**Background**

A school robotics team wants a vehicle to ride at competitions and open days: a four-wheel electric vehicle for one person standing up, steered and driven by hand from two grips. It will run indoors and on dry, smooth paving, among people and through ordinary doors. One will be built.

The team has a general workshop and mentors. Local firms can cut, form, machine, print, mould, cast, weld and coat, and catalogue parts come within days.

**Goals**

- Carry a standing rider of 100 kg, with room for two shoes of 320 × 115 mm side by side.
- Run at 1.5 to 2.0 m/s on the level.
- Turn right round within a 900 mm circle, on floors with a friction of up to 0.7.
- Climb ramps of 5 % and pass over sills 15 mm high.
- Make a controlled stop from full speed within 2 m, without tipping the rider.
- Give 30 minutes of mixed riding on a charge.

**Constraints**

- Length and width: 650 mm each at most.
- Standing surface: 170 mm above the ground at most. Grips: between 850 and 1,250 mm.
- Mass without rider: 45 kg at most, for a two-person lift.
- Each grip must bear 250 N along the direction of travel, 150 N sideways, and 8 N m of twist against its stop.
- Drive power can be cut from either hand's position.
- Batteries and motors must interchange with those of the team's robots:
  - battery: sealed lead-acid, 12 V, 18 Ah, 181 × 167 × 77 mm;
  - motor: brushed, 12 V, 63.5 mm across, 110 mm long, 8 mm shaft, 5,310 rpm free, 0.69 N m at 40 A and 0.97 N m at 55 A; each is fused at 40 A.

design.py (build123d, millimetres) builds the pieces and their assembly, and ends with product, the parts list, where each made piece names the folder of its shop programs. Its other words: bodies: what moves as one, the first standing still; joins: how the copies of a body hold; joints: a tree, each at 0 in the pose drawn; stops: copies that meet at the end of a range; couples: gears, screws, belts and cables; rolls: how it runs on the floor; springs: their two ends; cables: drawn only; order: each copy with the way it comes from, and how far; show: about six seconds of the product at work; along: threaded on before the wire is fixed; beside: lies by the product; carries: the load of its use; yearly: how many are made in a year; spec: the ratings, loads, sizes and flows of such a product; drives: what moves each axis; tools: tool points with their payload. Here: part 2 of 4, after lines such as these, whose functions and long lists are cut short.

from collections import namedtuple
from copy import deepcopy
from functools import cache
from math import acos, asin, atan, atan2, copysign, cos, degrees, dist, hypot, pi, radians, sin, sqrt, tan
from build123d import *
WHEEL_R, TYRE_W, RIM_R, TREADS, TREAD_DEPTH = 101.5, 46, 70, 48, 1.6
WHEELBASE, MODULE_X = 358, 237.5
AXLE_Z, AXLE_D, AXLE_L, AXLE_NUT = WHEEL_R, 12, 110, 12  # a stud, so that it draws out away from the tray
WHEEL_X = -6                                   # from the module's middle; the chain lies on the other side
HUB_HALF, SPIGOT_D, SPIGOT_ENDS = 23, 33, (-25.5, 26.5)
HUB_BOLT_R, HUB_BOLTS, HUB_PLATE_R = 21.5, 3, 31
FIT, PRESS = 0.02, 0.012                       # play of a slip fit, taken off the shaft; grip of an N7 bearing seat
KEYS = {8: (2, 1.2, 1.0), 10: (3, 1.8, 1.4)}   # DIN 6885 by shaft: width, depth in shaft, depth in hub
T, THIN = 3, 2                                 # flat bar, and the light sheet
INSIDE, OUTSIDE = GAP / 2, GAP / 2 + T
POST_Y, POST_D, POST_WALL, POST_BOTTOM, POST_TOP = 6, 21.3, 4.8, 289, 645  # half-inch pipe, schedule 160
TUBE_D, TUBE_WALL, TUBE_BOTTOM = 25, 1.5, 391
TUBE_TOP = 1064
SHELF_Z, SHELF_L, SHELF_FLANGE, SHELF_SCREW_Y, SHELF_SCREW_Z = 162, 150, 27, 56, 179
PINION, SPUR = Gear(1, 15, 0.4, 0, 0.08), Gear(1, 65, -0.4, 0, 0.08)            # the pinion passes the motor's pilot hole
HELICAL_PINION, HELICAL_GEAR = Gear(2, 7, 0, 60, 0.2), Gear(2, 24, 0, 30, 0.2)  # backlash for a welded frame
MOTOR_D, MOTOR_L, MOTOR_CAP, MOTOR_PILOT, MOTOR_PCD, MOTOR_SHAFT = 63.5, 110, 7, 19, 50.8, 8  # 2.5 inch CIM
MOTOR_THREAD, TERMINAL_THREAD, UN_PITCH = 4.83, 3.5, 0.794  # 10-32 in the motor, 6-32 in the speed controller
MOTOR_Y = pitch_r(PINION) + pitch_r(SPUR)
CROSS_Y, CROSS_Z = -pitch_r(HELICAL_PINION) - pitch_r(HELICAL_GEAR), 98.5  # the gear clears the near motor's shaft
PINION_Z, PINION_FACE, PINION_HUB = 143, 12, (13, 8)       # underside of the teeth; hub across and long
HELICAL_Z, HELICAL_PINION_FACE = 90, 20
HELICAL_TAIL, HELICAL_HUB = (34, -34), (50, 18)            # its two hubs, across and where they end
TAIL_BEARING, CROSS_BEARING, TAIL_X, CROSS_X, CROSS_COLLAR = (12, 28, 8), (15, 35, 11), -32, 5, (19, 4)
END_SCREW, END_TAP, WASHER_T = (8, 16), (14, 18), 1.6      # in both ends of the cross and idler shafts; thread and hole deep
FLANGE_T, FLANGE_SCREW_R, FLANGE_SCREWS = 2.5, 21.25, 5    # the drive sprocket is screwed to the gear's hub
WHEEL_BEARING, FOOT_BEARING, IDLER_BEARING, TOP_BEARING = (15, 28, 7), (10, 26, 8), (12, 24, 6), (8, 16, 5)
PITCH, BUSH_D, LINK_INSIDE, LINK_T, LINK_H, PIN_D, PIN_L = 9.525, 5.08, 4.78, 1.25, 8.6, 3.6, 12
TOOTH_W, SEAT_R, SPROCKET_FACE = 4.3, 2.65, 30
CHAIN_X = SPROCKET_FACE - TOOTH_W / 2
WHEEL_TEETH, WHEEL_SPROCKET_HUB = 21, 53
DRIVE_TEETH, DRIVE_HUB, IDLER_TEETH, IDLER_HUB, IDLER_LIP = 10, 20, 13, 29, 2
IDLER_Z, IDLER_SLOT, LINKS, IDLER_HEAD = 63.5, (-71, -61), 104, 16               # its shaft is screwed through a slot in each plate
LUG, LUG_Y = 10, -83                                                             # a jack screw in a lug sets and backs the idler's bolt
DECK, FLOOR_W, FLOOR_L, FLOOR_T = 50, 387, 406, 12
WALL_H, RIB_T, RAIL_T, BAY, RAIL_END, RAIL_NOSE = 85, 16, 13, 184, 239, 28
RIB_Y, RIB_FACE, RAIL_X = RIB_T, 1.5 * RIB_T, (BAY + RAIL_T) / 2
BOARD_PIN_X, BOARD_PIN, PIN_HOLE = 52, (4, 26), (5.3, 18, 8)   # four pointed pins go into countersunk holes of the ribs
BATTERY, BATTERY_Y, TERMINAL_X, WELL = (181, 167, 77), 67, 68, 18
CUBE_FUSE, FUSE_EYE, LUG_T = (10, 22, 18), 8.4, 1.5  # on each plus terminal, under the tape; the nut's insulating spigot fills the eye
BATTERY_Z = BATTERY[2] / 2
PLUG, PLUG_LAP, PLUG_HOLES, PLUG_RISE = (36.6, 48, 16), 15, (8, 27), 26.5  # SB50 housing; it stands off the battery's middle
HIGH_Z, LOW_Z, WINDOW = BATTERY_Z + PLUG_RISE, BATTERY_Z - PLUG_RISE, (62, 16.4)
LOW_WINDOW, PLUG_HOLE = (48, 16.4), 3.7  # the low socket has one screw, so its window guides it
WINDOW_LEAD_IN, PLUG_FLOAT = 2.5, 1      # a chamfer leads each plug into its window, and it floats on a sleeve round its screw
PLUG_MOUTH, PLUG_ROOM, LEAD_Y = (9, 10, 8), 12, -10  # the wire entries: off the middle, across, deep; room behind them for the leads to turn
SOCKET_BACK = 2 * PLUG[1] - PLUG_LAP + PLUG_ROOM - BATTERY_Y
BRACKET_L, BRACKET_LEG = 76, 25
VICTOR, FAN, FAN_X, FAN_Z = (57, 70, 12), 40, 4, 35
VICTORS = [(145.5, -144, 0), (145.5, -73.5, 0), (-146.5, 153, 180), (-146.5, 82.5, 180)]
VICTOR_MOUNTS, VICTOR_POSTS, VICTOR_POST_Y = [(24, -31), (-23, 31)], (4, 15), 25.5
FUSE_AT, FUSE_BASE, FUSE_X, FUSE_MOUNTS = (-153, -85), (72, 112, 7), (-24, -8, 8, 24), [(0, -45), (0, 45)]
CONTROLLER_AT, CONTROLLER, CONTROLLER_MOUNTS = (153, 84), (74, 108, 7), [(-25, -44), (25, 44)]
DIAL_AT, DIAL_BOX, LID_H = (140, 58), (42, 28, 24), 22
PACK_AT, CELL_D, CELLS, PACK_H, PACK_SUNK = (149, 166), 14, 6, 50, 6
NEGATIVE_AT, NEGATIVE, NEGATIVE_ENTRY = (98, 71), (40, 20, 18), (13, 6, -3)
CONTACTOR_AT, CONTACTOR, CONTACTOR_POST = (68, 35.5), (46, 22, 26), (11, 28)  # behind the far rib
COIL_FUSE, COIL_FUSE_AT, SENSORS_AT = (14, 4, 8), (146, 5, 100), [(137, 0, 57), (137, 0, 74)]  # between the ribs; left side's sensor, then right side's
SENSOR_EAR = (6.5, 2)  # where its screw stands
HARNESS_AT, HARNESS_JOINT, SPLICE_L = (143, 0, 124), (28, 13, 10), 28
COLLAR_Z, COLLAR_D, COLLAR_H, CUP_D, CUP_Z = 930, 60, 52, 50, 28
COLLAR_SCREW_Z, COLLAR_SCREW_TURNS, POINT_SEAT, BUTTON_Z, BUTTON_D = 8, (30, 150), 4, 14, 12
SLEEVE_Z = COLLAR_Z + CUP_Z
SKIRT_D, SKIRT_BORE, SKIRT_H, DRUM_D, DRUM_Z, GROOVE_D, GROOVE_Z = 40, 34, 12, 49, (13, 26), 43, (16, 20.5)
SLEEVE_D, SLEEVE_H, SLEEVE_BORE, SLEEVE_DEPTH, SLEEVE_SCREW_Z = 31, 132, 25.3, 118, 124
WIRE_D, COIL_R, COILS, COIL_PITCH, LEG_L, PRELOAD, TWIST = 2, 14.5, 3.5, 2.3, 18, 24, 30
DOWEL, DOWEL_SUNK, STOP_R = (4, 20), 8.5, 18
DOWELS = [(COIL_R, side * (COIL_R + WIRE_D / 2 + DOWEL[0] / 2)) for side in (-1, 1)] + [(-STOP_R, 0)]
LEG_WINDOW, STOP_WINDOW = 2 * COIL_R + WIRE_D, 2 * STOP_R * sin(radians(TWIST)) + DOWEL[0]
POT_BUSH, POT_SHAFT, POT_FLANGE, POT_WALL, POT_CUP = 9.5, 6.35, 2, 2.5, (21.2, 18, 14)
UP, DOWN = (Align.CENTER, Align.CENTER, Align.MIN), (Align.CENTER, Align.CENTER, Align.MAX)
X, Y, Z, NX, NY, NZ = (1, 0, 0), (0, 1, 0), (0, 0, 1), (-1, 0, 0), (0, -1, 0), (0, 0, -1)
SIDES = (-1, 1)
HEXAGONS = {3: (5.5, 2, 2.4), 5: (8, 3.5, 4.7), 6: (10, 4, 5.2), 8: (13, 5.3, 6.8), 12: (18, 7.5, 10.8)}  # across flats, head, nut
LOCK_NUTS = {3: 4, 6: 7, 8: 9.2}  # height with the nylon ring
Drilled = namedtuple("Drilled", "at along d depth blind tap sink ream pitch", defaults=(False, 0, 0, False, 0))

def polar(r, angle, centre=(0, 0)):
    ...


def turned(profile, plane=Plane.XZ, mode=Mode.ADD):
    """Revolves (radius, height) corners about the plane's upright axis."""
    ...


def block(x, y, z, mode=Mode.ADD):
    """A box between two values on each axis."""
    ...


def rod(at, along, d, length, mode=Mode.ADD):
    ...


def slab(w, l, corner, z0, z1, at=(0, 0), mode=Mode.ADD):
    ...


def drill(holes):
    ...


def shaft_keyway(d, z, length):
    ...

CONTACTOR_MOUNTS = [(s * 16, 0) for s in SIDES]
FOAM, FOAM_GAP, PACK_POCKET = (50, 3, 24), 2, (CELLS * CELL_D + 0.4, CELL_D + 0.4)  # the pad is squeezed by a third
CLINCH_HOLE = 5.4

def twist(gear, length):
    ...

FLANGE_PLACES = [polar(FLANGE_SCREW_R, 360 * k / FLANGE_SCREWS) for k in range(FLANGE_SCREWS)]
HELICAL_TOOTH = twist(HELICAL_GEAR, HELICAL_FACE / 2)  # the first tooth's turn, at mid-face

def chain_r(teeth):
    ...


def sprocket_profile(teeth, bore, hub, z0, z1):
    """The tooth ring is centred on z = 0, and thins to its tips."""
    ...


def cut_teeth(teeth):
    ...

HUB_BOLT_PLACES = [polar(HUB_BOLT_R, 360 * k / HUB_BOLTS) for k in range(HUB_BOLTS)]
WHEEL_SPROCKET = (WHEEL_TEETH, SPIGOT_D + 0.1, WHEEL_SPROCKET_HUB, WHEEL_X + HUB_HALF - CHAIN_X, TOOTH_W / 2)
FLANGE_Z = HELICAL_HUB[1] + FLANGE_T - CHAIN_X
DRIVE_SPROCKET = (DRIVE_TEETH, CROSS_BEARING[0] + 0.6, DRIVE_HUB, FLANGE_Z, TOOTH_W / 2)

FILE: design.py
FLANGE_HOLES = [Drilled((*p, FLANGE_Z), NZ, 3.2, FLANGE_T, sink=6.8) for p in FLANGE_PLACES]
IDLER_SPROCKET = (IDLER_TEETH, 21, IDLER_HUB, -IDLER_BEARING[2] - IDLER_LIP, IDLER_BEARING[2])


def make_wheel_sprocket():
    length = WHEEL_SPROCKET[4] - WHEEL_SPROCKET[3]
    with BuildPart() as sprocket:
        turned(sprocket_profile(*WHEEL_SPROCKET))
        cut_teeth(WHEEL_TEETH)
        drill([Drilled((*p, TOOTH_W / 2), NZ, 5, length, tap=length) for p in HUB_BOLT_PLACES])
    return sprocket.part


def drive_profile():
    """Flange, neck and teeth. The flange's spigot centres it in the helical gear, and holds the large bearing's outer ring."""
    a, r, spigot, back = DRIVE_SPROCKET[1] / 2, HELICAL_HUB[0] / 2, CROSS_BEARING[1] / 2 - 2 * FIT, FLANGE_Z - FLANGE_T
    end = CROSS_X + CROSS_BEARING[2] - CHAIN_X
    flange = [(a, end + 1), (spigot - 2.5, end + 1), (spigot - 2.5, end), (spigot - 0.3, end), (spigot, end + 0.3), (spigot, back), (r, back), (r, FLANGE_Z), (DRIVE_HUB / 2, FLANGE_Z)]
    return flange + sprocket_profile(*DRIVE_SPROCKET)[3:-1]


def make_drive_sprocket():
    with BuildPart() as sprocket:
        turned(drive_profile())
        cut_teeth(DRIVE_TEETH)
        drill(FLANGE_HOLES)
    return sprocket.part


def idler_profile():
    """Bored for its two bearings, down to a lip."""
    seat, lip, (low, top) = (IDLER_BEARING[1] - PRESS) / 2, IDLER_SPROCKET[1] / 2, IDLER_SPROCKET[3:]
    return sprocket_profile(*IDLER_SPROCKET)[:-3] + [(seat + 0.3, top), (seat, top - 0.3), (seat, -top), (lip, -top), (lip, low + 0.3)]


def make_idler_sprocket():
    with BuildPart() as sprocket:
        turned(idler_profile())
        cut_teeth(IDLER_TEETH)
    return sprocket.part


def hub_plate_outline():
    with BuildSketch() as outline:
        RegularPolygon(HUB_PLATE_R + 19, HUB_BOLTS)
        fillet(outline.vertices(), 10)
        Circle(SPIGOT_D / 2 + 0.15, mode=Mode.SUBTRACT)
        with Locations(HUB_BOLT_PLACES):
            Circle(2.75, mode=Mode.SUBTRACT)
    return outline.sketch


def make_hub_plate():
    with BuildPart() as plate:
        extrude(hub_plate_outline(), THIN)
    return plate.part


def chain_wheels(idler_y):
    """Centre and pitch radius in the chain's order; the drive sprocket lies outside the loop."""
    return [((-WHEELBASE / 2, AXLE_Z), chain_r(WHEEL_TEETH)), ((idler_y, IDLER_Z), chain_r(IDLER_TEETH)),
            ((CROSS_Y, CROSS_Z), -chain_r(DRIVE_TEETH)), ((WHEELBASE / 2, AXLE_Z), chain_r(WHEEL_TEETH))]


def chain_pins(idler_y):
    """Steps round the loop pitch by pitch: the pins, and how far the last step overruns the first pin."""
    wheels = chain_wheels(idler_y)
    pairs = list(zip(wheels, wheels[1:] + wheels[:1]))
    ways = [degrees(atan2(b[1] - a[1], b[0] - a[0]) - asin((s - r) / dist(a, b))) for (a, r), (b, s) in pairs]
    runs = []
    for k, ((a, r), (b, s)) in enumerate(pairs):
        wrap = (ways[k] - ways[k - 1]) % (360 if r > 0 else -360)
        start, end = polar(r, ways[k] - 90, a), polar(s, ways[k] - 90, b)
        runs.append((radians(wrap) * r, lambda u, a=a, r=r, w=ways[k - 1]: polar(r, w - 90 + degrees(u / r), a)))
        runs.append((dist(start, end), lambda u, p=start, w=ways[k]: polar(u, w, p)))
    total = sum(length for length, _ in runs)

    def point(u):
        u %= total
        for length, run in runs:
            if u <= length:
                return run(u)
            u -= length

    along = [0]
    for _ in range(LINKS):
        u = along[-1] + PITCH
        for _ in range(6):
            u += PITCH - dist(point(along[-1]), point(u))
        along.append(u)
    return [point(u) for u in along[:-1]], along[-1] - total


def tensioned():
    """Where in its slot the idler takes up the chain."""
    slack, taut = IDLER_SLOT
    for _ in range(24):
        middle = (slack + taut) / 2
        slack, taut = (middle, taut) if chain_pins(middle)[1] > 0 else (slack, middle)
    return slack


IDLER_Y = tensioned()
PINS = chain_pins(IDLER_Y)[0]


def phase(centre, r):
    """The turn of a sprocket that seats the chain's bushes."""
    pin = min(PINS, key=lambda p: abs(dist(p, centre) - abs(r)))
    return degrees(atan2(pin[1] - centre[1], pin[0] - centre[0]))


NEAR_TURN, IDLER_TURN, DRIVE_TURN, FAR_TURN = (phase(*w) for w in chain_wheels(IDLER_Y))


def chain_link(inside, height, pin_d, pin_l):
    with BuildPart() as link:
        for z in (inside / 2, -inside / 2 - LINK_T):
            with BuildSketch(Plane.XY.offset(z)):
                SlotCenterToCenter(PITCH, height)
            extrude(amount=LINK_T)
        with GridLocations(PITCH, 0, 2, 1):
            Cylinder(pin_d / 2, pin_l)
    return link.part


def make_chain():
    links = [chain_link(LINK_INSIDE, LINK_H, BUSH_D, LINK_INSIDE), chain_link(LINK_INSIDE + 2 * LINK_T + 0.3, LINK_H - 1, PIN_D, PIN_L)]
    with BuildPart() as chain:
        add([Pos((a[0] + b[0]) / 2, (a[1] + b[1]) / 2 - AXLE_Z) * Rot(0, 0, degrees(atan2(b[1] - a[1], b[0] - a[0]))) * links[k % 2]
             for k, (a, b) in enumerate(zip(PINS, PINS[1:] + PINS[:1]))], clean=False)
    return chain.part


# ---- Wheel, bought

def tyre_body(inset, w):
    """The crown is two shallow cones that meet on the mould's parting line."""
    r = WHEEL_R - inset
    with BuildPart() as tyre:
        with BuildSketch(Plane.XZ):
            with BuildLine():
                Polyline((r - 7, w), (RIM_R + 8, w), (RIM_R, w - 3), (RIM_R, 3 - w), (RIM_R + 8, -w), (r - 7, -w))
                RadiusArc((r - 7, w), (r - 1.5, w - 5), 6)
                Polyline((r - 1.5, w - 5), (r, 1), (r, -1), (r - 1.5, 5 - w))
                RadiusArc((r - 1.5, 5 - w), (r - 7, -w), 6)
            make_face()
        revolve(axis=Axis.Z)
    return tyre.part


def make_tyre():
    zigzag, groove = [(-9, 1.5), (10, 12.5), (3, 17), (3, 27)], 3  # round the tyre, across it
    with BuildPart() as grooves:
        for s in SIDES:
            with BuildSketch(Plane.YZ.offset(WHEEL_R - 14)):
                with BuildLine():
                    Polyline(*[(s * (u - groove / 2), s * v) for u, v in zigzag], *[(s * (u + groove / 2), s * v) for u, v in zigzag[::-1]], close=True)
                make_face()
            extrude(amount=16, dir=X)
        add(tyre_body(TREAD_DEPTH, TYRE_W / 2 - 1).rotate(Axis.Z, 180), mode=Mode.SUBTRACT)
    with BuildPart() as tyre:
        add(tyre_body(0, TYRE_W / 2))
        add([deepcopy(grooves.part).rotate(Axis.Z, 3 + 360 * k / TREADS) for k in range(TREADS)], mode=Mode.SUBTRACT, clean=False)
    return tyre.part


def make_wheel_hub():
    low, high = SPIGOT_ENDS
    seat, deep, spigot, boss = WHEEL_BEARING[1] / 2 - 0.04, WHEEL_BEARING[2], SPIGOT_D / 2, WHEEL_SPROCKET_HUB / 2
    with BuildPart() as hub:
        turned([(0, low), (spigot, low), (spigot, -HUB_HALF), (boss, -HUB_HALF), (boss, 2), (RIM_R - 6, -1), (RIM_R - 2, -20), (RIM_R, -20),
                (RIM_R, 20), (RIM_R - 2, 20), (RIM_R - 6, 3), (boss, 6), (boss, HUB_HALF), (spigot, HUB_HALF), (spigot, high), (0, high)])
        with BuildSketch(Plane.XY.offset(-HUB_HALF)):  # three bolt pads
            with PolarLocations(27, HUB_BOLTS):
                Trapezoid(40, 30, 76, rotation=-90)
        extrude(amount=HUB_HALF + 3)
        with BuildSketch(Plane.XY.offset(-12)):  # spokes
            with PolarLocations(45, 2 * HUB_BOLTS):
                Rectangle(46, 4)
        extrude(amount=14)
        turned([(0, low), (seat, low), (seat, low + deep), (seat - 2, low + deep), (seat - 2, high - deep), (seat, high - deep), (seat, high), (0, high)], mode=Mode.SUBTRACT)
        drill([Drilled((*p, -HUB_HALF), Z, 5.2, 2 * HUB_HALF) for p in HUB_BOLT_PLACES])
    return hub.part


# ---- Twist grip

COLLAR_WALL = (COLLAR_D - TUBE_D) / 2
COLLAR_HOLES = [Drilled((*polar(COLLAR_D / 2, a), COLLAR_SCREW_Z), (*polar(-1, a), 0), 5, COLLAR_WALL + 1.5, tap=COLLAR_WALL + 1.5) for a in COLLAR_SCREW_TURNS] + [
    Drilled((0, -COLLAR_D / 2, BUTTON_Z), Y, BUTTON_D, COLLAR_WALL + 3.5, tap=COLLAR_WALL + 3.5, pitch=0.75),
    Drilled((0, COLLAR_D / 2, CUP_Z + sum(GROOVE_Z) / 2), NY, 4, 6, tap=6)]
DOWEL_HOLES = [Drilled((*p, CUP_Z), NZ, DOWEL[0] - 0.02, DOWEL_SUNK + 2, True, ream=True) for p in DOWELS]


def collar_profile():
    a, r, cup = TUBE_D / 2 + 0.1, COLLAR_D / 2, CUP_D / 2
    return [(a + 0.5, 0), (r - 2, 0), (r, 2), (r, COLLAR_H - 0.5), (r - 0.5, COLLAR_H), (cup + 0.5, COLLAR_H), (cup, COLLAR_H - 0.5), (cup, CUP_Z), (a, CUP_Z), (a, 0.5)]


def make_grip_collar():
    with BuildPart() as collar:
        turned(collar_profile())
        drill(COLLAR_HOLES + DOWEL_HOLES)
    return collar.part


SLEEVE_HOLES = [Drilled((SLEEVE_D / 2, 0, SLEEVE_SCREW_Z), NX, 4, 13.5, tap=13.5)]


def sleeve_outside():
    return [(SKIRT_D / 2, 0), (SKIRT_D / 2, DRUM_Z[0]), (DRUM_D / 2 - 0.5, DRUM_Z[0]), (DRUM_D / 2, DRUM_Z[0] + 0.5), (DRUM_D / 2, DRUM_Z[1] - 1),
            (DRUM_D / 2 - 1, DRUM_Z[1]), (SLEEVE_D / 2, DRUM_Z[1]), (SLEEVE_D / 2, SLEEVE_H - 1), (SLEEVE_D / 2 - 1, SLEEVE_H)]


def sleeve_inside():
    return [(SKIRT_BORE / 2, 0), (SKIRT_BORE / 2, SKIRT_H), (SLEEVE_BORE / 2 + 0.5, SKIRT_H), (SLEEVE_BORE / 2, SKIRT_H + 0.5), (SLEEVE_BORE / 2, SLEEVE_DEPTH)]


def sleeve_profile():
    hole = POT_SHAFT / 2 + 0.025
    return [*sleeve_outside(), (hole, SLEEVE_H), (hole, SLEEVE_DEPTH), *sleeve_inside()[::-1]]


def make_grip_sleeve():
    with BuildPart() as sleeve:
        turned(sleeve_profile())
        turned([(GROOVE_D / 2, GROOVE_Z[0]), (DRUM_D, GROOVE_Z[0]), (DRUM_D, GROOVE_Z[1]), (GROOVE_D / 2, GROOVE_Z[1])], mode=Mode.SUBTRACT)
        block((0, SKIRT_D), (-LEG_WINDOW / 2, LEG_WINDOW / 2), (0, SKIRT_H), Mode.SUBTRACT)      # its edges push the spring's legs
        block((-SKIRT_D, 0), (-STOP_WINDOW / 2, STOP_WINDOW / 2), (0, SKIRT_H), Mode.SUBTRACT)   # its edges meet the stop dowel
        drill(SLEEVE_HOLES)
    return sleeve.part


def mount_profile():
    """The flange's underside, at z = 0, sits on the tube's end."""
    (d, bore, deep), hole, r = POT_CUP, POT_BUSH / 2 + 0.1, TUBE_D / 2 - 0.25
    return [(bore / 2, -deep), (d / 2 - 0.5, -deep), (d / 2, 0.5 - deep), (d / 2, 0), (r, 0), (r, POT_FLANGE - 0.5), (r - 0.5, POT_FLANGE),
            (hole, POT_FLANGE), (hole, POT_FLANGE - POT_WALL), (bore / 2, POT_FLANGE - POT_WALL)]


def make_rheostat_mount():
    with BuildPart() as mount:
        turned(mount_profile())
    return mount.part


SPRING_TIPS = [(LEG_L, COIL_R, 0), (LEG_L, -COIL_R, COILS * COIL_PITCH)]


def make_centring_spring():
    with BuildPart() as spring:
        with BuildLine():
            coil = Helix(COIL_PITCH, COIL_PITCH / 2, COIL_R)
        with BuildSketch(Plane.XZ):
            with Locations((COIL_R, 0)):
                Circle(WIRE_D / 2)
        half = sweep(path=coil, is_frenet=True, mode=Mode.PRIVATE)
        add([Pos(0, 0, k * COIL_PITCH / 2) * Rot(0, 0, 90 + 180 * k) * half for k in range(round(2 * COILS))])
        for tip in SPRING_TIPS:
            rod(tip, NX, WIRE_D, LEG_L)
    return spring.part


def make_rubber_grip():
    r, top = SLEEVE_D / 2 - 0.4, SLEEVE_H - DRUM_Z[1]
    with BuildPart() as grip:
        turned([(r, 0), (r + 8, 0), (r + 8, 3), (r + 2.5, 6), (r + 2.5, top + 3), (0, top + 3), (0, top), (r, top)])
        fillet(grip.edges().sort_by(Axis.Z)[-1], 3)
    return grip.part


def make_rheostat():
    with BuildPart() as body:
        turned([(0, -11), (8.25, -11), (8.25, 0), (POT_BUSH / 2, 0), (POT_BUSH / 2, 9), (POT_SHAFT / 2 + 0.05, 9), (POT_SHAFT / 2 + 0.05, -5), (0, -5)])
        with GridLocations(4, 0, 3, 1):
            with Locations((0, 0, -11)):
                Box(2, 0.6, 5, align=DOWN)
    return body.part


def make_rheostat_shaft():
    with BuildPart() as shaft:
        rod((0, 0, -5), Z, POT_SHAFT, 28)
        block((POT_SHAFT / 2 - 0.8, POT_SHAFT), (-4, 4), (13, 23), Mode.SUBTRACT)
    return shaft.part


def make_stop_switch():
    with BuildPart() as body:
        turned([(0, -14), (BUTTON_D / 2, -14), (BUTTON_D / 2, 0), (8, 0), (8, 3), (3.55, 3), (3.55, -6), (0, -6)])
        with GridLocations(3, 3.4, 2, 2):
            with Locations((0, 0, -14)):
                Box(0.5, 2, 3, align=DOWN)
    return body.part


def make_stop_button():
    with BuildPart() as button:
        turned([(0, -3), (3.5, -3), (3.5, 6), (11, 6), (11, 10), (7, 13), (0, 14)])
    return button.part


# ---- Motor, bought

def make_motor():
    r, top = MOTOR_D / 2, MOTOR_L - MOTOR_CAP
    with BuildPart() as can:
        turned([(4.05, -4), (MOTOR_PILOT / 2, -4), (MOTOR_PILOT / 2, 0), (r - 1, 0), (r, 1), (r, top), (r - 3, top), (r - 3, 80), (21, 80), (21, 20), (r - 3, 20), (r - 3, 11), (4.05, 11)])
        drill([Drilled((s * MOTOR_PCD / 2, 0, 0), Z, MOTOR_THREAD, 9.5) for s in SIDES])
    return can.part


def make_motor_cap():
    r = MOTOR_D / 2 + 0.25
    with BuildPart() as cap:
        Cylinder(r, MOTOR_CAP, align=DOWN)
        fillet(cap.edges().sort_by(Axis.Z)[-1], 2.5)
        Cylinder(15, 2.5, align=UP)
        fillet(cap.edges().sort_by(Axis.Z)[-1], 1.5)
        rod((0, 0, -MOTOR_CAP), Z, MOTOR_SHAFT + 0.1, 6, Mode.SUBTRACT)
        for a in (135, -45):  # tie screws, sunk in the cap
            at = polar(24.5, a)
            rod((*at, -2.5), Z, 10, 3, Mode.SUBTRACT)
            rod((*at, -2.5), Z, 8, 2.3)
            with Locations((*at, -1.4)):
                Box(4.5, 1, 2, align=UP, mode=Mode.SUBTRACT)
                Box(1, 4.5, 2, align=UP, mode=Mode.SUBTRACT)
    return cap.part


def make_motor_grommet():
    with BuildPart() as grommet:
        Cylinder(3.7, 2, align=UP)
        fillet(grommet.edges().sort_by(Axis.Z)[-1], 1)
    return grommet.part


def make_motor_rotor():
    """Shaft, armature with its end windings, and commutator."""
    r = MOTOR_SHAFT / 2
    with BuildPart() as rotor:
        turned([(0, -31.5), (r - 0.5, -31.5), (r, -31), (r, 13), (16, 15), (18, 24), (20.4, 24), (20.4, 76), (18, 76), (16, 85), (10, 87), (10, 100), (r, 100), (r, MOTOR_L - 1.5), (0, MOTOR_L - 1.5)])
        shaft_keyway(MOTOR_SHAFT, PINION_Z + PINION_FACE / 2 - SHELF_Z, PINION_FACE)
    return rotor.part


# ---- Batteries and their plugs

def make_battery():
    """The lid's top lies at y = 0, the terminals on the +z side."""
    w, l, h = BATTERY[0] / 2, BATTERY[1], BATTERY[2] / 2
    with BuildPart() as battery:
        for inset, y0, y1 in ((1.5, 0, 22), (0, 22, 28), (1.2, 28, 29.5), (0, 29.5, l)):
            with BuildSketch(Plane.XZ.offset(-y0)):
                RectangleRounded(2 * (w - inset), 2 * (h - inset), 3)
            extrude(amount=y0 - y1)
        fillet(battery.edges().group_by(Axis.Y)[-1], 2.5)
        for s in SIDES:  # terminal wells and tabs
            block((s * 40, s * w), (0, WELL), (8, h), Mode.SUBTRACT)
            block((s * (TERMINAL_X - 1), s * (TERMINAL_X + 1)), (0, WELL), (PLUG_RISE - 6, PLUG_RISE + 6))
            rod((s * (TERMINAL_X - 1), 6, PLUG_RISE), (s, 0, 0), 6.4, 2, Mode.SUBTRACT)
        for s, half, ribs, vents in ((1, 38, (0,), (-28, 28)), (-1, 70, (-25.5, 25.5), (-59, 0, 59))):  # the lid is cored round its vent wells
            block((-half, half), (2.5, 21), (s * (h - 11), s * h), Mode.SUBTRACT)
            for x in ribs:
                block((x - 1, x + 1), (2.5, 21), (s * (h - 11), s * (h - 1.5)))
            for x in vents:
                rod((x, 2.5, s * (h - 13)), Y, 17, 18.5)
                rod((x, 15, s * (h - 13)), Y, 21, 6)
    return battery.part


def make_connector():
    """Genderless: its back lies at y = 0, and its tongue laps that of a mate turned over."""
    w, l, h = PLUG[0] / 2, PLUG[1], PLUG[2] / 2
    with BuildPart() as housing:
        with BuildSketch(Plane.XZ):
            RectangleRounded(2 * w, 2 * h, 1.5)
        extrude(amount=-l)
        chamfer(housing.edges().group_by(Axis.Y)[0], 1.4)
        chamfer(housing.edges().group_by(Axis.Y)[-1], 1)
        block((-w, w), (l - PLUG_LAP, l), (0, h), Mode.SUBTRACT)
        for s in SIDES:
            rod((s * PLUG_MOUTH[0], 0, 0), Y, *PLUG_MOUTH[1:], Mode.SUBTRACT)
            with BuildSketch(Plane.XZ) as valley:  # between the two barrels
                Polygon((-5, s * h), (-1.5, s * (h - 2.5)), (1.5, s * (h - 2.5)), (5, s * h), align=None)
            extrude(valley.sketch, PLUG_HOLES[1], dir=Y, mode=Mode.SUBTRACT)
            rod((0, PLUG_HOLES[1] - 6, s * h), (0, 0, -s), 2.5, 5, Mode.SUBTRACT)
            for y in range(5, 21, 3):  # finger ribs on the flanks
                block((s * (w - 0.7), s * w), (y, y + 1.2), (-h, h), Mode.SUBTRACT)
        for y in PLUG_HOLES:
            rod((0, y, -h), Z, 7, 2 * h)
        drill([Drilled((0, y, h), NZ, PLUG_HOLE, 2 * h) for y in PLUG_HOLES])
    return housing.part


BRACKET_TOP, BRACKET_CORNER = PLUG[2] / 2 + PLUG_FLOAT + THIN, 7
BRACKET_HOLES = [Drilled((PLUG_ROOM + PLUG_HOLES[0], 0, -BRACKET_TOP), Z, 3.4, 2 * BRACKET_TOP, sink=6.8)]


def bracket_outline():
    with BuildSketch() as outline:
        Rectangle(BRACKET_LEG, BRACKET_L, align=(Align.MIN, Align.CENTER))
        fillet(outline.vertices().group_by(Axis.X)[-1], BRACKET_CORNER)
    return outline.sketch


def make_plug_bracket():
    """A channel round the plug's back; its web lies at x = 0, on the battery's lid, and the leads come in by its open ends."""
    with BuildPart() as bracket:
        extrude(bracket_outline(), BRACKET_TOP, both=True)
        block((THIN, BRACKET_LEG), (-BRACKET_L, BRACKET_L), (THIN - BRACKET_TOP, BRACKET_TOP - THIN), Mode.SUBTRACT)
        drill(BRACKET_HOLES)
    return bracket.part


def make_plug_sleeve():
    with BuildPart() as sleeve:
        Cylinder(1.75, PLUG[2] + 2 * PLUG_FLOAT)
        Cylinder(1.525, 2 * PLUG[2], mode=Mode.SUBTRACT)
    return sleeve.part


def make_battery_fuse():
    with BuildPart() as fuse:
        Box(*CUBE_FUSE, align=(Align.MIN, Align.CENTER, Align.CENTER))
        fillet(fuse.edges().filter_by(Axis.X), 2)
        rod((0, 0, 0), X, FUSE_EYE, CUBE_FUSE[0], Mode.SUBTRACT)
    return fuse.part


def flag_lug(eye):
    """Its eye lies on the origin, its barrel along +x."""
    with BuildPart() as lug:
        with BuildSketch(Plane.YZ):
            with Locations(((LEAD_Y - 6) / 2, 0)):
                SlotCenterToCenter(6 - LEAD_Y, 12)
            Circle(eye / 2, mode=Mode.SUBTRACT)
        extrude(amount=LUG_T)
        rod((0, LEAD_Y - 6, 0), X, 9, 15)
    return lug.part


def make_cable_lug():
    return flag_lug(6.4)


def make_fuse_lug():
    return flag_lug(FUSE_EYE)


def make_plus_nut():
    """A steel thread in an insulating jacket, whose spigot goes through the lug into the fuse and keeps both off the bolt."""
    with BuildPart() as nut:
        hexagon(HEXAGONS[6][0], 0.8, 6)
        Cylinder(5.75, 0.8, align=UP)
        Cylinder(FUSE_EYE / 2 - 0.1, LUG_T + 2.5, align=DOWN)
        Cylinder(3, 20, mode=Mode.SUBTRACT)
    return nut.part


def wrapping(side, layers):
    """Tape wound over a terminal, its lug and its bolt: outlines at rising heights."""
    with BuildPart() as wrap:
        rings = [[(side * x, y, z) for x, y in outline] for z, outline in layers]
        facets = [rings[0], rings[-1]]
        for low, high in zip(rings, rings[1:]):
            for k in range(len(low)):
                facets += [(low[k - 1], low[k], high[k]), (low[k - 1], high[k], high[k - 1])]
        add(Solid(Shell([Face(Wire.make_polygon(f)) for f in facets])).fix())
        block((side * 51, side * 74), (LEAD_Y - 6.5, WELL), (PLUG_RISE - 6.5, PLUG_RISE + 6.5), Mode.SUBTRACT)
        rod((side * 30, LEAD_Y, PLUG_RISE), (side, 0, 0), 7 if side > 0 else 9.4, 25, Mode.SUBTRACT)
        if side < 0:  # the fuse, and its longer bolt
            block((-56, -68), (-5.5, WELL), (PLUG_RISE - 9.2, PLUG_RISE + 9.2), Mode.SUBTRACT)
            rod((-48, 6, PLUG_RISE), NX, 12, 10, Mode.SUBTRACT)
    return wrap.part

def make_left_tape():
    return wrapping(-1, [(14, [(45, WELL), (44, -4), (45, -19), (57, -29), (80, -33), (84, -10), (84, WELL)]),
                         (28, [(41, WELL), (41, -6), (41, -18), (55, -35), (85, -38), (88, -12), (88, WELL)]),
                         (36, [(43, WELL), (46, -3), (43, -17), (59, -27), (81, -33), (83, -13), (86, WELL)]),
                         (40, [(50, 8), (57, -2), (52, -13), (63, -17), (76, -27), (73, -9), (81, 6)])])


def make_right_tape():
    return wrapping(1, [(14, [(46, WELL), (45, -5), (46, -22), (58, -28), (84, -23), (84, -6), (84, WELL)]),
                        (28, [(42, WELL), (42, -7), (42, -25), (54, -33), (89, -27), (87, -8), (88, WELL)]),
                        (36, [(45, WELL), (48, -4), (45, -20), (60, -26), (84, -22), (82, -7), (86, WELL)]),
                        (40, [(54, 5), (53, -5), (55, -15), (66, -14), (78, -17), (75, -4), (82, 9)])])


def boot(side, inner):
    rim = [(inner + 2, WELL), (inner + 2, -16), (58, -22), (70, -24), (77, -17), (77, WELL)]
    return wrapping(side, [(16, rim), (27, [(inner, WELL), (inner, -17), (57, -24), (71, -27), (79, -18), (79, WELL)]), (37, rim)])


def make_left_boot():
    return boot(-1, 41)


def make_right_boot():
    return boot(1, 46)


# ---- Electronics, bought

def make_speed_controller():
    w, l, h = VICTOR
    with BuildPart() as case:
        slab(w, l, 3, 0, h)
        for x, y in VICTOR_MOUNTS:
            rod((x, y, 6), Z, 12, h, Mode.SUBTRACT)
            rod((x, y, 0), Z, 3.8, h, Mode.SUBTRACT)
        with Locations((FAN_X, 0, h)):
            with GridLocations(8, 11, 4, 3):  # twelve transistors stand in the fan's draught
                Box(4.5, 10, 18, align=UP)
            with GridLocations(FAN - 6, FAN - 6, 2, 2):
                Cylinder(2.5, FAN_Z - h, align=UP)
        block((-26, -19), (-6, 20), (h, h + 1.5))
        block((-26, -19), (-26, -14), (h, h + 5))  # servo lead socket
        drill([Drilled((x, s * VICTOR_POST_Y, h), NZ, TERMINAL_THREAD, 7) for s in SIDES for x in VICTOR_POSTS])
    return case.part


def make_fan():
    with BuildPart() as fan:
        slab(FAN, FAN, 3.5, 0, 10)
        Cylinder(19, 10, align=UP, mode=Mode.SUBTRACT)
        with GridLocations(FAN - 8, FAN - 8, 2, 2):
            with Locations((0, 0, 8)):
                Cylinder(2.8, 2, align=UP, mode=Mode.SUBTRACT)
                Cylinder(2.2, 1.6, align=UP)  # a screw in each corner
            with Locations((0, 0, 8.8)):
                Box(2.6, 0.6, 1, align=UP, mode=Mode.SUBTRACT)
                Box(0.6, 2.6, 1, align=UP, mode=Mode.SUBTRACT)
        Cylinder(11, 9.5, align=UP)
        with Locations((0, 0, 9.5)):
            with PolarLocations(5, 4, 45):
                Cylinder(0.8, 0.5, align=DOWN, mode=Mode.SUBTRACT)
        with PolarLocations(15, 3):
            Box(10, 2.5, 1.5, align=UP)
        with Locations((0, 0, 5.5)):
            with PolarLocations(14, 7):
                Box(8, 10, 0.8, rotation=(35, 0, 0))
    return fan.part


def ring_terminal(at, along):
    with BuildPart() as terminal:
        Cylinder(3.6, 0.8, align=UP)
        block((-2, 2), (0, 6), (0, 0.8))
        block((-2, 2), (4.5, 6), (0, at[2] + 1))
        rod(at, along, 6.3, 13)
        rod((0, 0, 0), Z, TERMINAL_THREAD + 0.2, 0.8, Mode.SUBTRACT)
    return terminal.part


FLAT_BARREL, RAISED_BARREL = (0, 5.5, 3.3), (0, 6.45, 3.6)


def make_ring_terminal():
    return ring_terminal(FLAT_BARREL, Y)


def make_raised_terminal():
    return ring_terminal(RAISED_BARREL, Z)


FUSE_WIRE_Z, FUSE_FEEDS, FUSE_PEGS, FUSE_BLADES = 14, [((-3, 41, 14), Y), ((30, 33, 16), X)], (-33, 31), (-10, 6)


def make_fuse_base():
    with BuildPart() as base:
        slab(*FUSE_BASE[:2], 7, 0, 4)
        chamfer(base.edges().group_by(Axis.Z)[-1], 2)
        slab(63.06, 95.06, 3.53, 4, FUSE_BASE[2])
        drill([Drilled((*p, 0), Z, 4, 5.5) for p in FUSE_MOUNTS])
        drill([Drilled((x, y, FUSE_BASE[2]), NZ, 5, 5) for x in FUSE_X for y in FUSE_PEGS])
    return base.part


def cable_notch(at, along, d):
    """Open below, so that the cover lifts off its wires."""
    with BuildSketch(Plane(at, x_dir=NZ, z_dir=along)) as notch:
        with Locations((at[2] / 2, 0)):
            SlotCenterToCenter(at[2], d)
    extrude(notch.sketch, 12, mode=Mode.SUBTRACT)


def make_fuse_cover():
    with BuildPart() as cover:
        slab(66, 98, 5, 4, 40)
        fillet(cover.edges().group_by(Axis.Z)[-1], 4)
        slab(63, 95, 3.5, 4, 37.5, mode=Mode.SUBTRACT)
        for at, along in FUSE_FEEDS:
            cable_notch(at, along, 11)
        for x in FUSE_X:
            cable_notch((x, -44, FUSE_WIRE_Z), NY, 6)
    return cover.part


def clamp_head(at):
    rod(at, Z, 9, 1.5)
    with BuildSketch(Plane.XY.offset(at[2] - 1)) as socket:
        with Locations(at[:2]):
            RegularPolygon(2.3, 6)
    extrude(socket.sketch, 3, mode=Mode.SUBTRACT)


def fuse_seat(x, peg_y, blade_y):
    """A peg into the base, and a slot for the fuse's blade."""
    rod((x, peg_y, FUSE_BASE[2]), NZ, 5.024, 4.5)
    block((x - 0.4, x + 0.4), (blade_y - 4, blade_y + 4), (8, 17), Mode.SUBTRACT)


def make_fuse_bus():
    with BuildPart() as bus:
        block((-30.5, 30.5), (21, 41), (FUSE_BASE[2], 24))
        chamfer(bus.edges().group_by(Axis.Z)[-1], 1)
        for x in FUSE_X:
            block((x - 6.5, x + 6.5), (0, 21), (FUSE_BASE[2], 17))
            fuse_seat(x, FUSE_PEGS[1], FUSE_BLADES[1])
        for x in (-19, -3, 16):
            clamp_head((x, 32, 24))
    return bus.part


def make_fuse_terminal():
    with BuildPart() as terminal:
        block((-6.5, 6.5), (-43, -25), (FUSE_BASE[2], 22))
        chamfer(terminal.edges().group_by(Axis.Z)[-1], 1)
        block((-6.5, 6.5), (-25, -4), (FUSE_BASE[2], 17))
        fuse_seat(0, FUSE_PEGS[0], FUSE_BLADES[0])
        clamp_head((0, -33, 22))
    return terminal.part


def make_fuse():
    with BuildPart() as fuse:
        slab(9.5, 29, 1, 17, 35, (0, sum(FUSE_BLADES) / 2))
        for y in FUSE_BLADES:
            block((-0.41, 0.41), (y - 4, y + 4), (8.5, 17))
    return fuse.part


def make_controller():
    w, l, h = CONTROLLER
    with BuildPart() as case:
        slab(w, l, 3, 0, h)
        slab(54, 88, 2, h, LID_H, (-3, 1))
        for y in (-30, -8, 14):  # pin headers down both sides
            block((26, 35), (y - 9, y + 9), (h, h + 9))
        for y in range(-10, 44, 6):
            block((-36, -32), (y, y + 3), (h, h + 8))
        block((8, 20), (47, 58), (h, h + 10))  # supply socket
        block((-10, 0), (-52, -46), (h, h + 12))  # socket of the current sensors
        drill([Drilled((*p, 0), Z, 4, 5.5) for p in CONTROLLER_MOUNTS])
    return case.part


def make_serial_port():
    with BuildPart() as port:
        block((-15, 15), (0, 14), (0, 12.5))
        block((-9, 9), (0, 9), (9, 12.5), Mode.SUBTRACT)
        with BuildSketch(Plane.XZ.offset(-14)):
            with Locations((0, 6.2)):
                Trapezoid(17, 8, 80, rotation=180)
        extrude(amount=-6)
        for s in SIDES:
            rod((s * 12.5, 14, 6.2), Y, 4.5, 5)
            rod((s * 12, 6, 12.5), NZ, 3, 3, Mode.SUBTRACT)
    return port.part


def make_dial():
    w, l, h = DIAL_BOX
    with BuildPart() as box:
        slab(w, l, 2, 0, h)
        block((-w / 2, w / 2), (-l / 2 - 3, -l / 2 + 2), (0, h - 10))
        rod((0, 0, h), NZ, 6.1, 10, Mode.SUBTRACT)
        for s in SIDES:  # the case's screws
            rod((s * (w / 2 - 4), -l / 2, h - 4), NY, 4, 1)
    return box.part


def make_dial_knob():
    with BuildPart() as knob:
        turned([(0, -10), (3, -10), (3, 0.5), (11.5, 0.5), (11.5, 3), (4.5, 3), (4.5, 9), (3.5, 10), (0, 10)])
    return knob.part


def make_controller_pack():
    with BuildPart() as pack:
        with BuildSketch():
            with GridLocations(CELL_D - 0.2, 0, CELLS, 1):
                Circle(CELL_D / 2)
            Rectangle((CELLS - 1) * CELL_D, CELL_D - 3)
        extrude(amount=PACK_H)
        fillet(pack.edges().group_by(Axis.Z)[-1], 1.5)
    return pack.part


def make_pack_foam():
    with BuildPart() as foam:
        Box(*FOAM, align=(Align.CENTER, Align.MAX, Align.MIN))
    return foam.part


def make_negative_block():
    """Two poles: the left one on the batteries' side of the contactor, the right one on the bridges'. Its back, at y = 0, lies on the near rib."""
    w, l, h = NEGATIVE
    with BuildPart() as body:
        block((-w / 2, w / 2), (-l, 0), (-h / 2, h / 2))
        block((-8.5, 8.5), (-l, -12), (-h / 2, h / 2), Mode.SUBTRACT)
        rod((0, 0, 0), NY, 4.5, l, Mode.SUBTRACT)
        rod((NEGATIVE_ENTRY[0], 0, NEGATIVE_ENTRY[2]), NY, 10, NEGATIVE_ENTRY[1], Mode.SUBTRACT)
        for s in SIDES:  # clamp screws
            rod((s * 14, -l, 0), NY, 7, 2)
            block((s * 14 - 3.5, s * 14 + 3.5), (-l - 2, -l - 1), (-0.5, 0.5), Mode.SUBTRACT)
    return body.part


CONTACTOR_POSTS, COIL_TAB = [(s * CONTACTOR_POST[0], 0, CONTACTOR_POST[1]) for s in SIDES], (0, -8, CONTACTOR[2] + 6)


def make_contactor():
    """Two tapped posts and the coil's plus tab; the coil's other end lies on the left post"""
    w, l, h = CONTACTOR
    with BuildPart() as case:
        slab(w, l, 2, 0, h)
        for post in CONTACTOR_POSTS:
            rod(post, NZ, 12, post[2] - h)
        block((-2.4, 2.4), (COIL_TAB[1] - 0.4, COIL_TAB[1] + 0.4), (h, COIL_TAB[2]))
        drill([Drilled(post, NZ, 6, 10) for post in CONTACTOR_POSTS] + [Drilled((*p, 0), Z, 4, 5.5) for p in CONTACTOR_MOUNTS])
    return case.part


LUG_MOUTH = (21, 0, 4.25)


def make_ring_lug():
    """Its eye lies on the origin, its barrel along +x"""
    with BuildPart() as lug:
        Cylinder(6, LUG_T, align=UP)
        block((0, 10), (-3.5, 3.5), (0, LUG_T))
        rod(LUG_MOUTH, NX, 8.4, 13)
        Cylinder(3.2, LUG_T, align=UP, mode=Mode.SUBTRACT)
    return lug.part


def make_current_sensor():
    """One wire goes through it, along x; its ear is screwed to the far rib"""
    with BuildPart() as sensor:
        block((-3, 3), (-6, RIB_T / 2), (-6.3, 6.3))
        fillet(sensor.edges().filter_by(Axis.X).group_by(Axis.Y)[0], 5)
        rod((-3, 0, 0), X, 4.5, 6, Mode.SUBTRACT)
        x, t = SENSOR_EAR
        block((3, x + 3), (RIB_T / 2 - t, RIB_T / 2), (-3, 3))
        rod((x, RIB_T / 2, 0), NY, 3.2, t, Mode.SUBTRACT)
    return sensor.part


def make_coil_fuse():
    """In line with its wire, along x"""
    with BuildPart() as fuse:
        Box(*COIL_FUSE)
        fillet(fuse.edges().filter_by(Axis.Y), 1)
    return fuse.part


def make_splice():
    with BuildPart() as splice:
        end = SPLICE_L / 2
        turned([(0, -end + 4), (2.1, -end + 4), (2.1, -end), (3.3, -end), (3.3, -6), (2.9, -5), (2.9, 5), (3.3, 6), (3.3, end), (2.1, end), (2.1, end - 4), (0, end - 4)])
    return splice.part


def make_cable_tie():
    with BuildPart() as tie:
        turned([(5.1, -1.5), (6, -1.5), (6, 1.5), (5.1, 1.5)])
        block((5.5, 9), (-2.2, 2.2), (-2.2, 2.2))
    return tie.part


def make_harness_joint():
    with BuildPart() as joint:
        Box(*HARNESS_JOINT)
        fillet(joint.edges().filter_by(Axis.X), 3.5)
    return joint.part


# ---- Standard parts

def hexagon(across, z0, z1):
    with BuildSketch(Plane.XY.offset(z0)) as flats:
        RegularPolygon(across / 2, 6, major_radius=False)
    extrude(flats.sketch, z1 - z0)
    r, c = across / 2, across * 0.06
    for z, s in ((z0, 1), (z1, -1)):
        turned([(r, z), (r * 1.2, z), (r * 1.2, z + s * c * 1.3)], mode=Mode.SUBTRACT)


def shank(d, length, point=0.12):
    turned([(0, 0), (d / 2, 0), (d / 2, d * point - length), (d * (0.38 if point < 0.5 else 0.05), -length), (0, -length)])


def hex_socket(across, top, depth):
    with BuildSketch(Plane.XY.offset(top)) as socket:
        RegularPolygon(across / 2, 6, major_radius=False)
    extrude(socket.sketch, -depth, mode=Mode.SUBTRACT)


def cross_recess(d, top):
    for w, l in ((d, d / 4), (d / 4, d)):
        block((-w / 2, w / 2), (-l / 2, l / 2), (top - d * 0.4, top), Mode.SUBTRACT)


@cache
def hex_bolt(d, length):
    with BuildPart() as bolt:
        hexagon(HEXAGONS[d][0], 0, HEXAGONS[d][1])
        shank(d, length)
    return bolt.part


@cache
def hex_nut(d, across=None, height=None):
    with BuildPart() as nut:
        hexagon(across or HEXAGONS[d][0], 0, height or HEXAGONS[d][2])
        Cylinder(d / 2, 3 * d, mode=Mode.SUBTRACT)
    return nut.part


@cache
def lock_nut(d):
    across, _, height = HEXAGONS[d]
    with BuildPart() as nut:
        hexagon(across, 0, height)
        turned([(0, height), (0.47 * across, height), (0.4 * across, LOCK_NUTS[d]), (0, LOCK_NUTS[d])])
        Cylinder(d / 2, 3 * d, mode=Mode.SUBTRACT)
    return nut.part


def make_clinch_nut():
    with BuildPart() as nut:
        turned([(2, -0.9), (CLINCH_HOLE / 2, -0.9), (CLINCH_HOLE / 2, 0), (3.95, 0), (3.95, 2), (2, 2)])
    return nut.part


def make_axle_stud():
    r = AXLE_D / 2
    with BuildPart() as stud:
        turned([(0, 0), (r - 1, 0), (r, -1), (r, 1 - AXLE_L), (r - 1, -AXLE_L), (0, -AXLE_L)])
    return stud.part


@cache
def cap_screw(d, length):
    with BuildPart() as screw:
        Cylinder(0.75 * d + 0.5, d, align=UP)
        shank(d, length)
        hex_socket(0.8 * d, d, 0.5 * d)
    return screw.part


def make_collar_screw():
    """Its cone seats in a hole of the tube; the origin lies where the cone is as wide as that hole."""
    r, seat = 2.5, POINT_SEAT / 2
    with BuildPart() as screw:
        turned([(0, -1.4), (seat - 1.4, -1.4), (r, r - seat), (r, 14.6), (0, 14.6)])
        hex_socket(r, 14.6, 3)
    return screw.part


@cache
def button_screw(d, length):
    r, h = 0.95 * d, 0.55 * d
    with BuildPart() as screw:
        turned([(0, 0), (r, 0), (r, 0.15 * h), (0.9 * r, 0.4 * h), (0.4 * r, h), (0, h)])
        shank(d, length)
        hex_socket(0.6 * d, h, 0.3 * d)
    return screw.part


@cache
def pan_screw(d, length, head, height, point=0.12):
    with BuildPart() as screw:
        turned([(0, 0), (head / 2, 0), (head / 2, 0.45 * height), (0.3 * head, height), (0, height)])
        shank(d, length, point)
        cross_recess(d, height)
    return screw.part


@cache
def countersunk_screw(d, length, wood=False):
    r = d if wood else 1.12 * d
    with BuildPart() as screw:
        turned([(0, 0), (r, 0), (0, -r)])
        shank(d, length, 1.2 if wood else 0.1)
        cross_recess(d, 0) if wood else hex_socket(0.6 * d, 0, 0.4 * d)
    return screw.part


@cache
def set_screw(d, length):
    with BuildPart() as screw:
        shank(d, length)
        hex_socket(d / 2, 0, 0.39 * length)
    return screw.part


@cache
def washer(d, across=None, thickness=WASHER_T, play=0.4):
    bore, r = (d + play) / 2, across / 2 if across else d
    with BuildPart() as ring:
        turned([(bore, 0), (r, 0), (r, thickness), (bore, thickness)])
    return ring.part


@cache
def dowel(d, length):
    with BuildPart() as pin:
        Cylinder(d / 2, length, align=UP)
        chamfer(pin.edges().filter_by(GeomType.CIRCLE), d / 10)
    return pin.part


@cache
def key(shaft, length):
    """It lies on +x of its shaft's axis."""
    w, depth, _ = KEYS[shaft]
    with BuildPart() as part:
        with BuildSketch(Plane.YZ.offset(shaft / 2 - depth)):
            SlotOverall(length, w, rotation=90)
        extrude(amount=w)
    return part.part


def make_board_pin():
    r, length = BOARD_PIN[0] / 2, BOARD_PIN[1]
    with BuildPart() as pin:
        turned([(0, 0), (r - 0.4, 0), (r, 0.4), (r, length - 4), (0.5, length), (0, length)])
    return pin.part


def make_battery_buffer():
    with BuildPart() as buffer:
        Cone(8.4, 10, 7, align=DOWN)
    return buffer.part


def race_r(size):
    return size[0] / 2 + 0.16 * (size[1] - size[0])


@cache
def inner_ring(size):
    with BuildPart() as ring:
        turned([(size[0] / 2, 0), (race_r(size), 0), (race_r(size), size[2]), (size[0] / 2, size[2])])
    return ring.part


@cache
def outer_ring(size, flange=None):
    """With its shields, set back from the faces; a flange (across, thick) lies at z = 0."""
    a, r, w = race_r(size) + 0.05, size[1] / 2, size[2]
    lip = r - 0.14 * (size[1] - size[0])
    edge = [(flange[0] / 2, 0), (flange[0] / 2, flange[1]), (r, flange[1])] if flange else [(r - 0.3, 0), (r, 0.3)]
    with BuildPart() as ring:
        turned([(a, 0.3), (lip, 0.3), (lip, 0), *edge, (r, w - 0.3), (r - 0.3, w), (lip, w), (lip, w - 0.3), (a, w - 0.3)])
    return ring.part


# ---- Places

def facing(at, along):
    return Location(Plane(at, z_dir=along))


def on_x(x, y, z, turn=0):
    """A piece's z along the vehicle's x."""
    return Pos(x, y, z) * Rot(turn, 0, 0) * Location(Plane.YZ)


def seated(hole, out=0):
    """A screw in that hole."""
    return facing(Vector(hole.at) - Vector(hole.along) * out, -Vector(hole.along))


FLIP = Rot(180, 0, 0)
TRAY = Pos(0, 0, DECK)
UNDERSIDE = DECK - FLOOR_T
MODULES = [Pos(s * MODULE_X, 0, 0) for s in SIDES]
AXLES = [m * on_x(0, s * WHEELBASE / 2, AXLE_Z, 30) for m in MODULES for s in SIDES]
STUDS = [a * FLIP if a.position.X > 0 else a for a in AXLES]  # their z runs inboard
WHEELS = [m * on_x(WHEEL_X, s * WHEELBASE / 2, AXLE_Z, turn) for m in MODULES for s, turn in zip(SIDES, (NEAR_TURN, FAR_TURN))]
MOTORS = [m * Pos(0, s * MOTOR_Y, SHELF_Z) * Rot(0, 0, turn) for m in MODULES for s, turn in zip(SIDES, (0, 180))]
IDLERS = [m * on_x(0, IDLER_Y, IDLER_Z, IDLER_TURN) for m in MODULES]
CROSSES = [m * on_x(0, CROSS_Y, CROSS_Z, DRIVE_TURN) for m in MODULES]
# The gears are turned into mesh one after another, from the chain back to the motors; keyways lie under a tooth.
CROSS_TOOTH = DRIVE_TURN + HELICAL_TOOTH
UPRIGHT_TURN = -90 - twist(HELICAL_PINION, CROSS_Z - HELICAL_Z) - (CROSS_TOOTH - 180 / HELICAL_GEAR.teeth) * HELICAL_GEAR.teeth / HELICAL_PINION.teeth
UPRIGHTS = [m * Rot(0, 0, UPRIGHT_TURN) for m in MODULES]
ROTORS = [m * Pos(0, s * MOTOR_Y, SHELF_Z) * Rot(0, 0, -s * 90 + 180 / PINION.teeth - (UPRIGHT_TURN - s * 90) * SPUR.teeth / PINION.teeth) for m in MODULES for s in SIDES]
POSTS = [m * Pos(0, POST_Y, 0) * Rot(0, 0, turn) for m, turn in zip(MODULES, (180, 0))]  # bolts outboard
COLLARS, SLEEVES, RHEOSTATS = ([m * Pos(0, POST_Y, z) for m in MODULES] for z in (COLLAR_Z, SLEEVE_Z, TUBE_TOP + POT_FLANGE - POT_WALL))
BATTERIES = [TRAY * Pos(0, 0, BATTERY_Z) * turn * Pos(0, BATTERY_Y, 0) for turn in (Rot(0, 0, 0), FLIP)]  # far, near
SOCKETS = [b * Pos(0, -BATTERY_Y - SOCKET_BACK, PLUG_RISE) for b in BATTERIES]
PLUGS = [b * Pos(0, -PLUG_ROOM, PLUG_RISE) * FLIP for b in BATTERIES]
BRACKETS = [Pos(p.position) * Rot(0, 0, turn) * Pos(-PLUG_ROOM, 0) for p, turn in zip(PLUGS, (-90, 90))]
PLUS_POSTS, MINUS_POSTS = ([b * Pos(s * (TERMINAL_X - 1), 6, PLUG_RISE) * Rot(0, 90 + 90 * s, 0) for b in BATTERIES] for s in SIDES)
LUGS = [lug for plus, minus in zip(PLUS_POSTS, MINUS_POSTS) for lug in (plus * Pos(CUBE_FUSE[0], 0), minus)]
JACKS = [m * Pos(OUTSIDE + LUG / 2, 0, IDLER_Z) * Rot(90, 0, 0) for m in MODULES]  # their z runs toward the near wheel
VICTOR_PLACES = [TRAY * Pos(x, y) * Rot(0, 0, turn) for x, y, turn in VICTORS]
POST_PLACES = [v * Pos(x, s * VICTOR_POST_Y, VICTOR[2]) * Rot(0, 0, 90 - 90 * s) for v in VICTOR_PLACES for s in SIDES for x in VICTOR_POSTS]
FLAT_POSTS = (0, 1, 8, 9)  # at the tray's ends the terminals lie flat
FUSE_PLACE, CONTROLLER_PLACE, DIAL_PLACE = TRAY * Pos(*FUSE_AT), TRAY * Pos(*CONTROLLER_AT), TRAY * Pos(*DIAL_AT, LID_H)
NEGATIVE_PLACE, CONTACTOR_PLACE = TRAY * Pos(NEGATIVE_AT[0], -RIB_FACE, NEGATIVE_AT[1]), TRAY * Pos(*CONTACTOR_AT)
RING_LUGS = [CONTACTOR_PLACE * Pos(CONTACTOR_POSTS[post]) * Pos(0, 0, rise) * Rot(0, 0, turn) for post, rise, turn in ((0, 0, -90), (1, 0, -60), (0, LUG_T, 165))]


# ---- Wiring
# 12 V rail: two 18 Ah batteries in parallel, 160 A. Each goes by an 80 A fuse on its plus terminal, 8 AWG leads and its SB50 pair
#   to the fuse block (+) and to the contactor's left post (-). From the right post a 6 AWG link goes to the right pole of the negative block.
#   Four 40 A fuses feed four Victor 884 bridges (40 A each) by 12 AWG wire, plus to the post nearer the middle on all four.
#   Each bridge feeds its own fan, and one CIM motor through two butt splices. The far left pair drives the left motors, the near right pair the right ones.
# Contactor's coil, 12 V 0.3 A: from the second bridge's plus post by a 2 A fuse, through one contact of each stop switch in series, to the coil's tab.
# 7.2 V rail: the NiCd pack, 0.7 Ah, 0.2 A, to the controller's supply plug, where its plus is looped out through the stop switches' other contacts and back.
#   So either button takes the batteries off all four bridges and ends their pulses; left latched, it is the main switch.
# 5 V rail: from the controller, 30 mA, to both rheostats (three-core cables, by the harness joint), the speed dial and one current sensor a side;
#   these come back to analogue inputs. There is no encoder.
# Four servo leads carry the controller's pulses to the bridges' opto-couplers, and by a fourth core work their brake pins.
# The controller holds each motor to 55 A for 2 s and to 40 A after, and ramps the sides' mean speed at 0.1 g, up and down: half of what would tip the rider.
#   Without it the bridges coast and never short the motors; the gearing's drag then stops the vehicle at 0.07 g, in 2.4 m from top speed, and holds it on 8 %.

RED, BLACK, GREY, ORANGE, CREAM = "#d0202c plastic", "#222426 plastic", "#8a8c88 plastic", "#e08a1c plastic", "#e8e4d8 plastic"
LINK, THICK, THIN_WALL, POWER, MOTOR_WIRE = 7, 6, 5, 3.5, 4  # the batteries' own leads are thin-walled, to turn into their plugs


def lead(d, finish, *corners, most=60):
    """A cable along straight runs between corners, each corner rounded as widely as its runs allow."""
    points = [Vector(c) for c in corners]
    ways = [(b - a).normalized() for a, b in zip(points, points[1:])]
    runs = [(b - a).length for a, b in zip(points, points[1:])]
    turns = [0, *(tan(radians(a.get_angle(b)) / 2) for a, b in zip(ways, ways[1:])), 0]
    room = [run / max(a + b, 1e-6) for run, a, b in zip(runs, turns, turns[1:])]
    marks = [(points[0], ways[0])]
    for k in range(1, len(ways)):
        back = min(room[k - 1], room[k], most) * turns[k]
        a, b = points[k] - ways[k - 1] * back, points[k] + ways[k] * back
        half = cos(atan(turns[k]))
        middle = (a + b) / 2 + (points[k] - (a + b) / 2) * (half / (1 + half))
        marks += [(a, ways[k - 1]), *([(middle, (b - a).normalized())] if turns[k] > 0.4 else []), (b, ways[k])]
    marks.append((points[-1], ways[-1]))
    kept = marks[:1] + [m for before, m in zip(marks, marks[1:-1]) if min((m[0] - before[0]).length, (m[0] - points[-1]).length) > 0.5] + marks[-1:]
    return {"d": d, "finish": finish, "through": [["frame", [round(v, 2) for v in p], [round(v, 4) for v in w]] for p, w in kept]}


def spot(place, *p):
    return tuple((place * Pos(*p)).position)


def barrel(n, rise=0):
    """The mouth of the n-th terminal on the bridges, or a point that far out from it."""
    return spot(POST_PLACES[n], 0, FLAT_BARREL[1] + 13 + rise, FLAT_BARREL[2]) if n in FLAT_POSTS else spot(POST_PLACES[n], 0, RAISED_BARREL[1], RAISED_BARREL[2] + 13 + rise)


def down_to(n, rise=22):
    return barrel(n, rise), barrel(n)


def ring_lug(n, out=0):
    return spot(RING_LUGS[n], LUG_MOUTH[0] + out, *LUG_MOUTH[1:])


HIGH, LOW, ENTRY, PORT = DECK + HIGH_Z, DECK + LOW_Z, PLUG_MOUTH[0], SOCKET_BACK - PLUG_MOUTH[2]
INTO_PLUG = [(37, LEAD_Y), (ENTRY, 6.3), (ENTRY, -PLUG_ROOM - PLUG_MOUTH[2])]  # along the bracket's web, and round into the back of the housing
cables = [lead(THIN_WALL, finish, spot(LUGS[2 * k + (s > 0)], 15, LEAD_Y - 6, 0), *[spot(b, s * x, y, PLUG_RISE) for x, y in INTO_PLUG])
          for k, b in enumerate(BATTERIES) for s, finish in zip(SIDES, (RED, BLACK))]
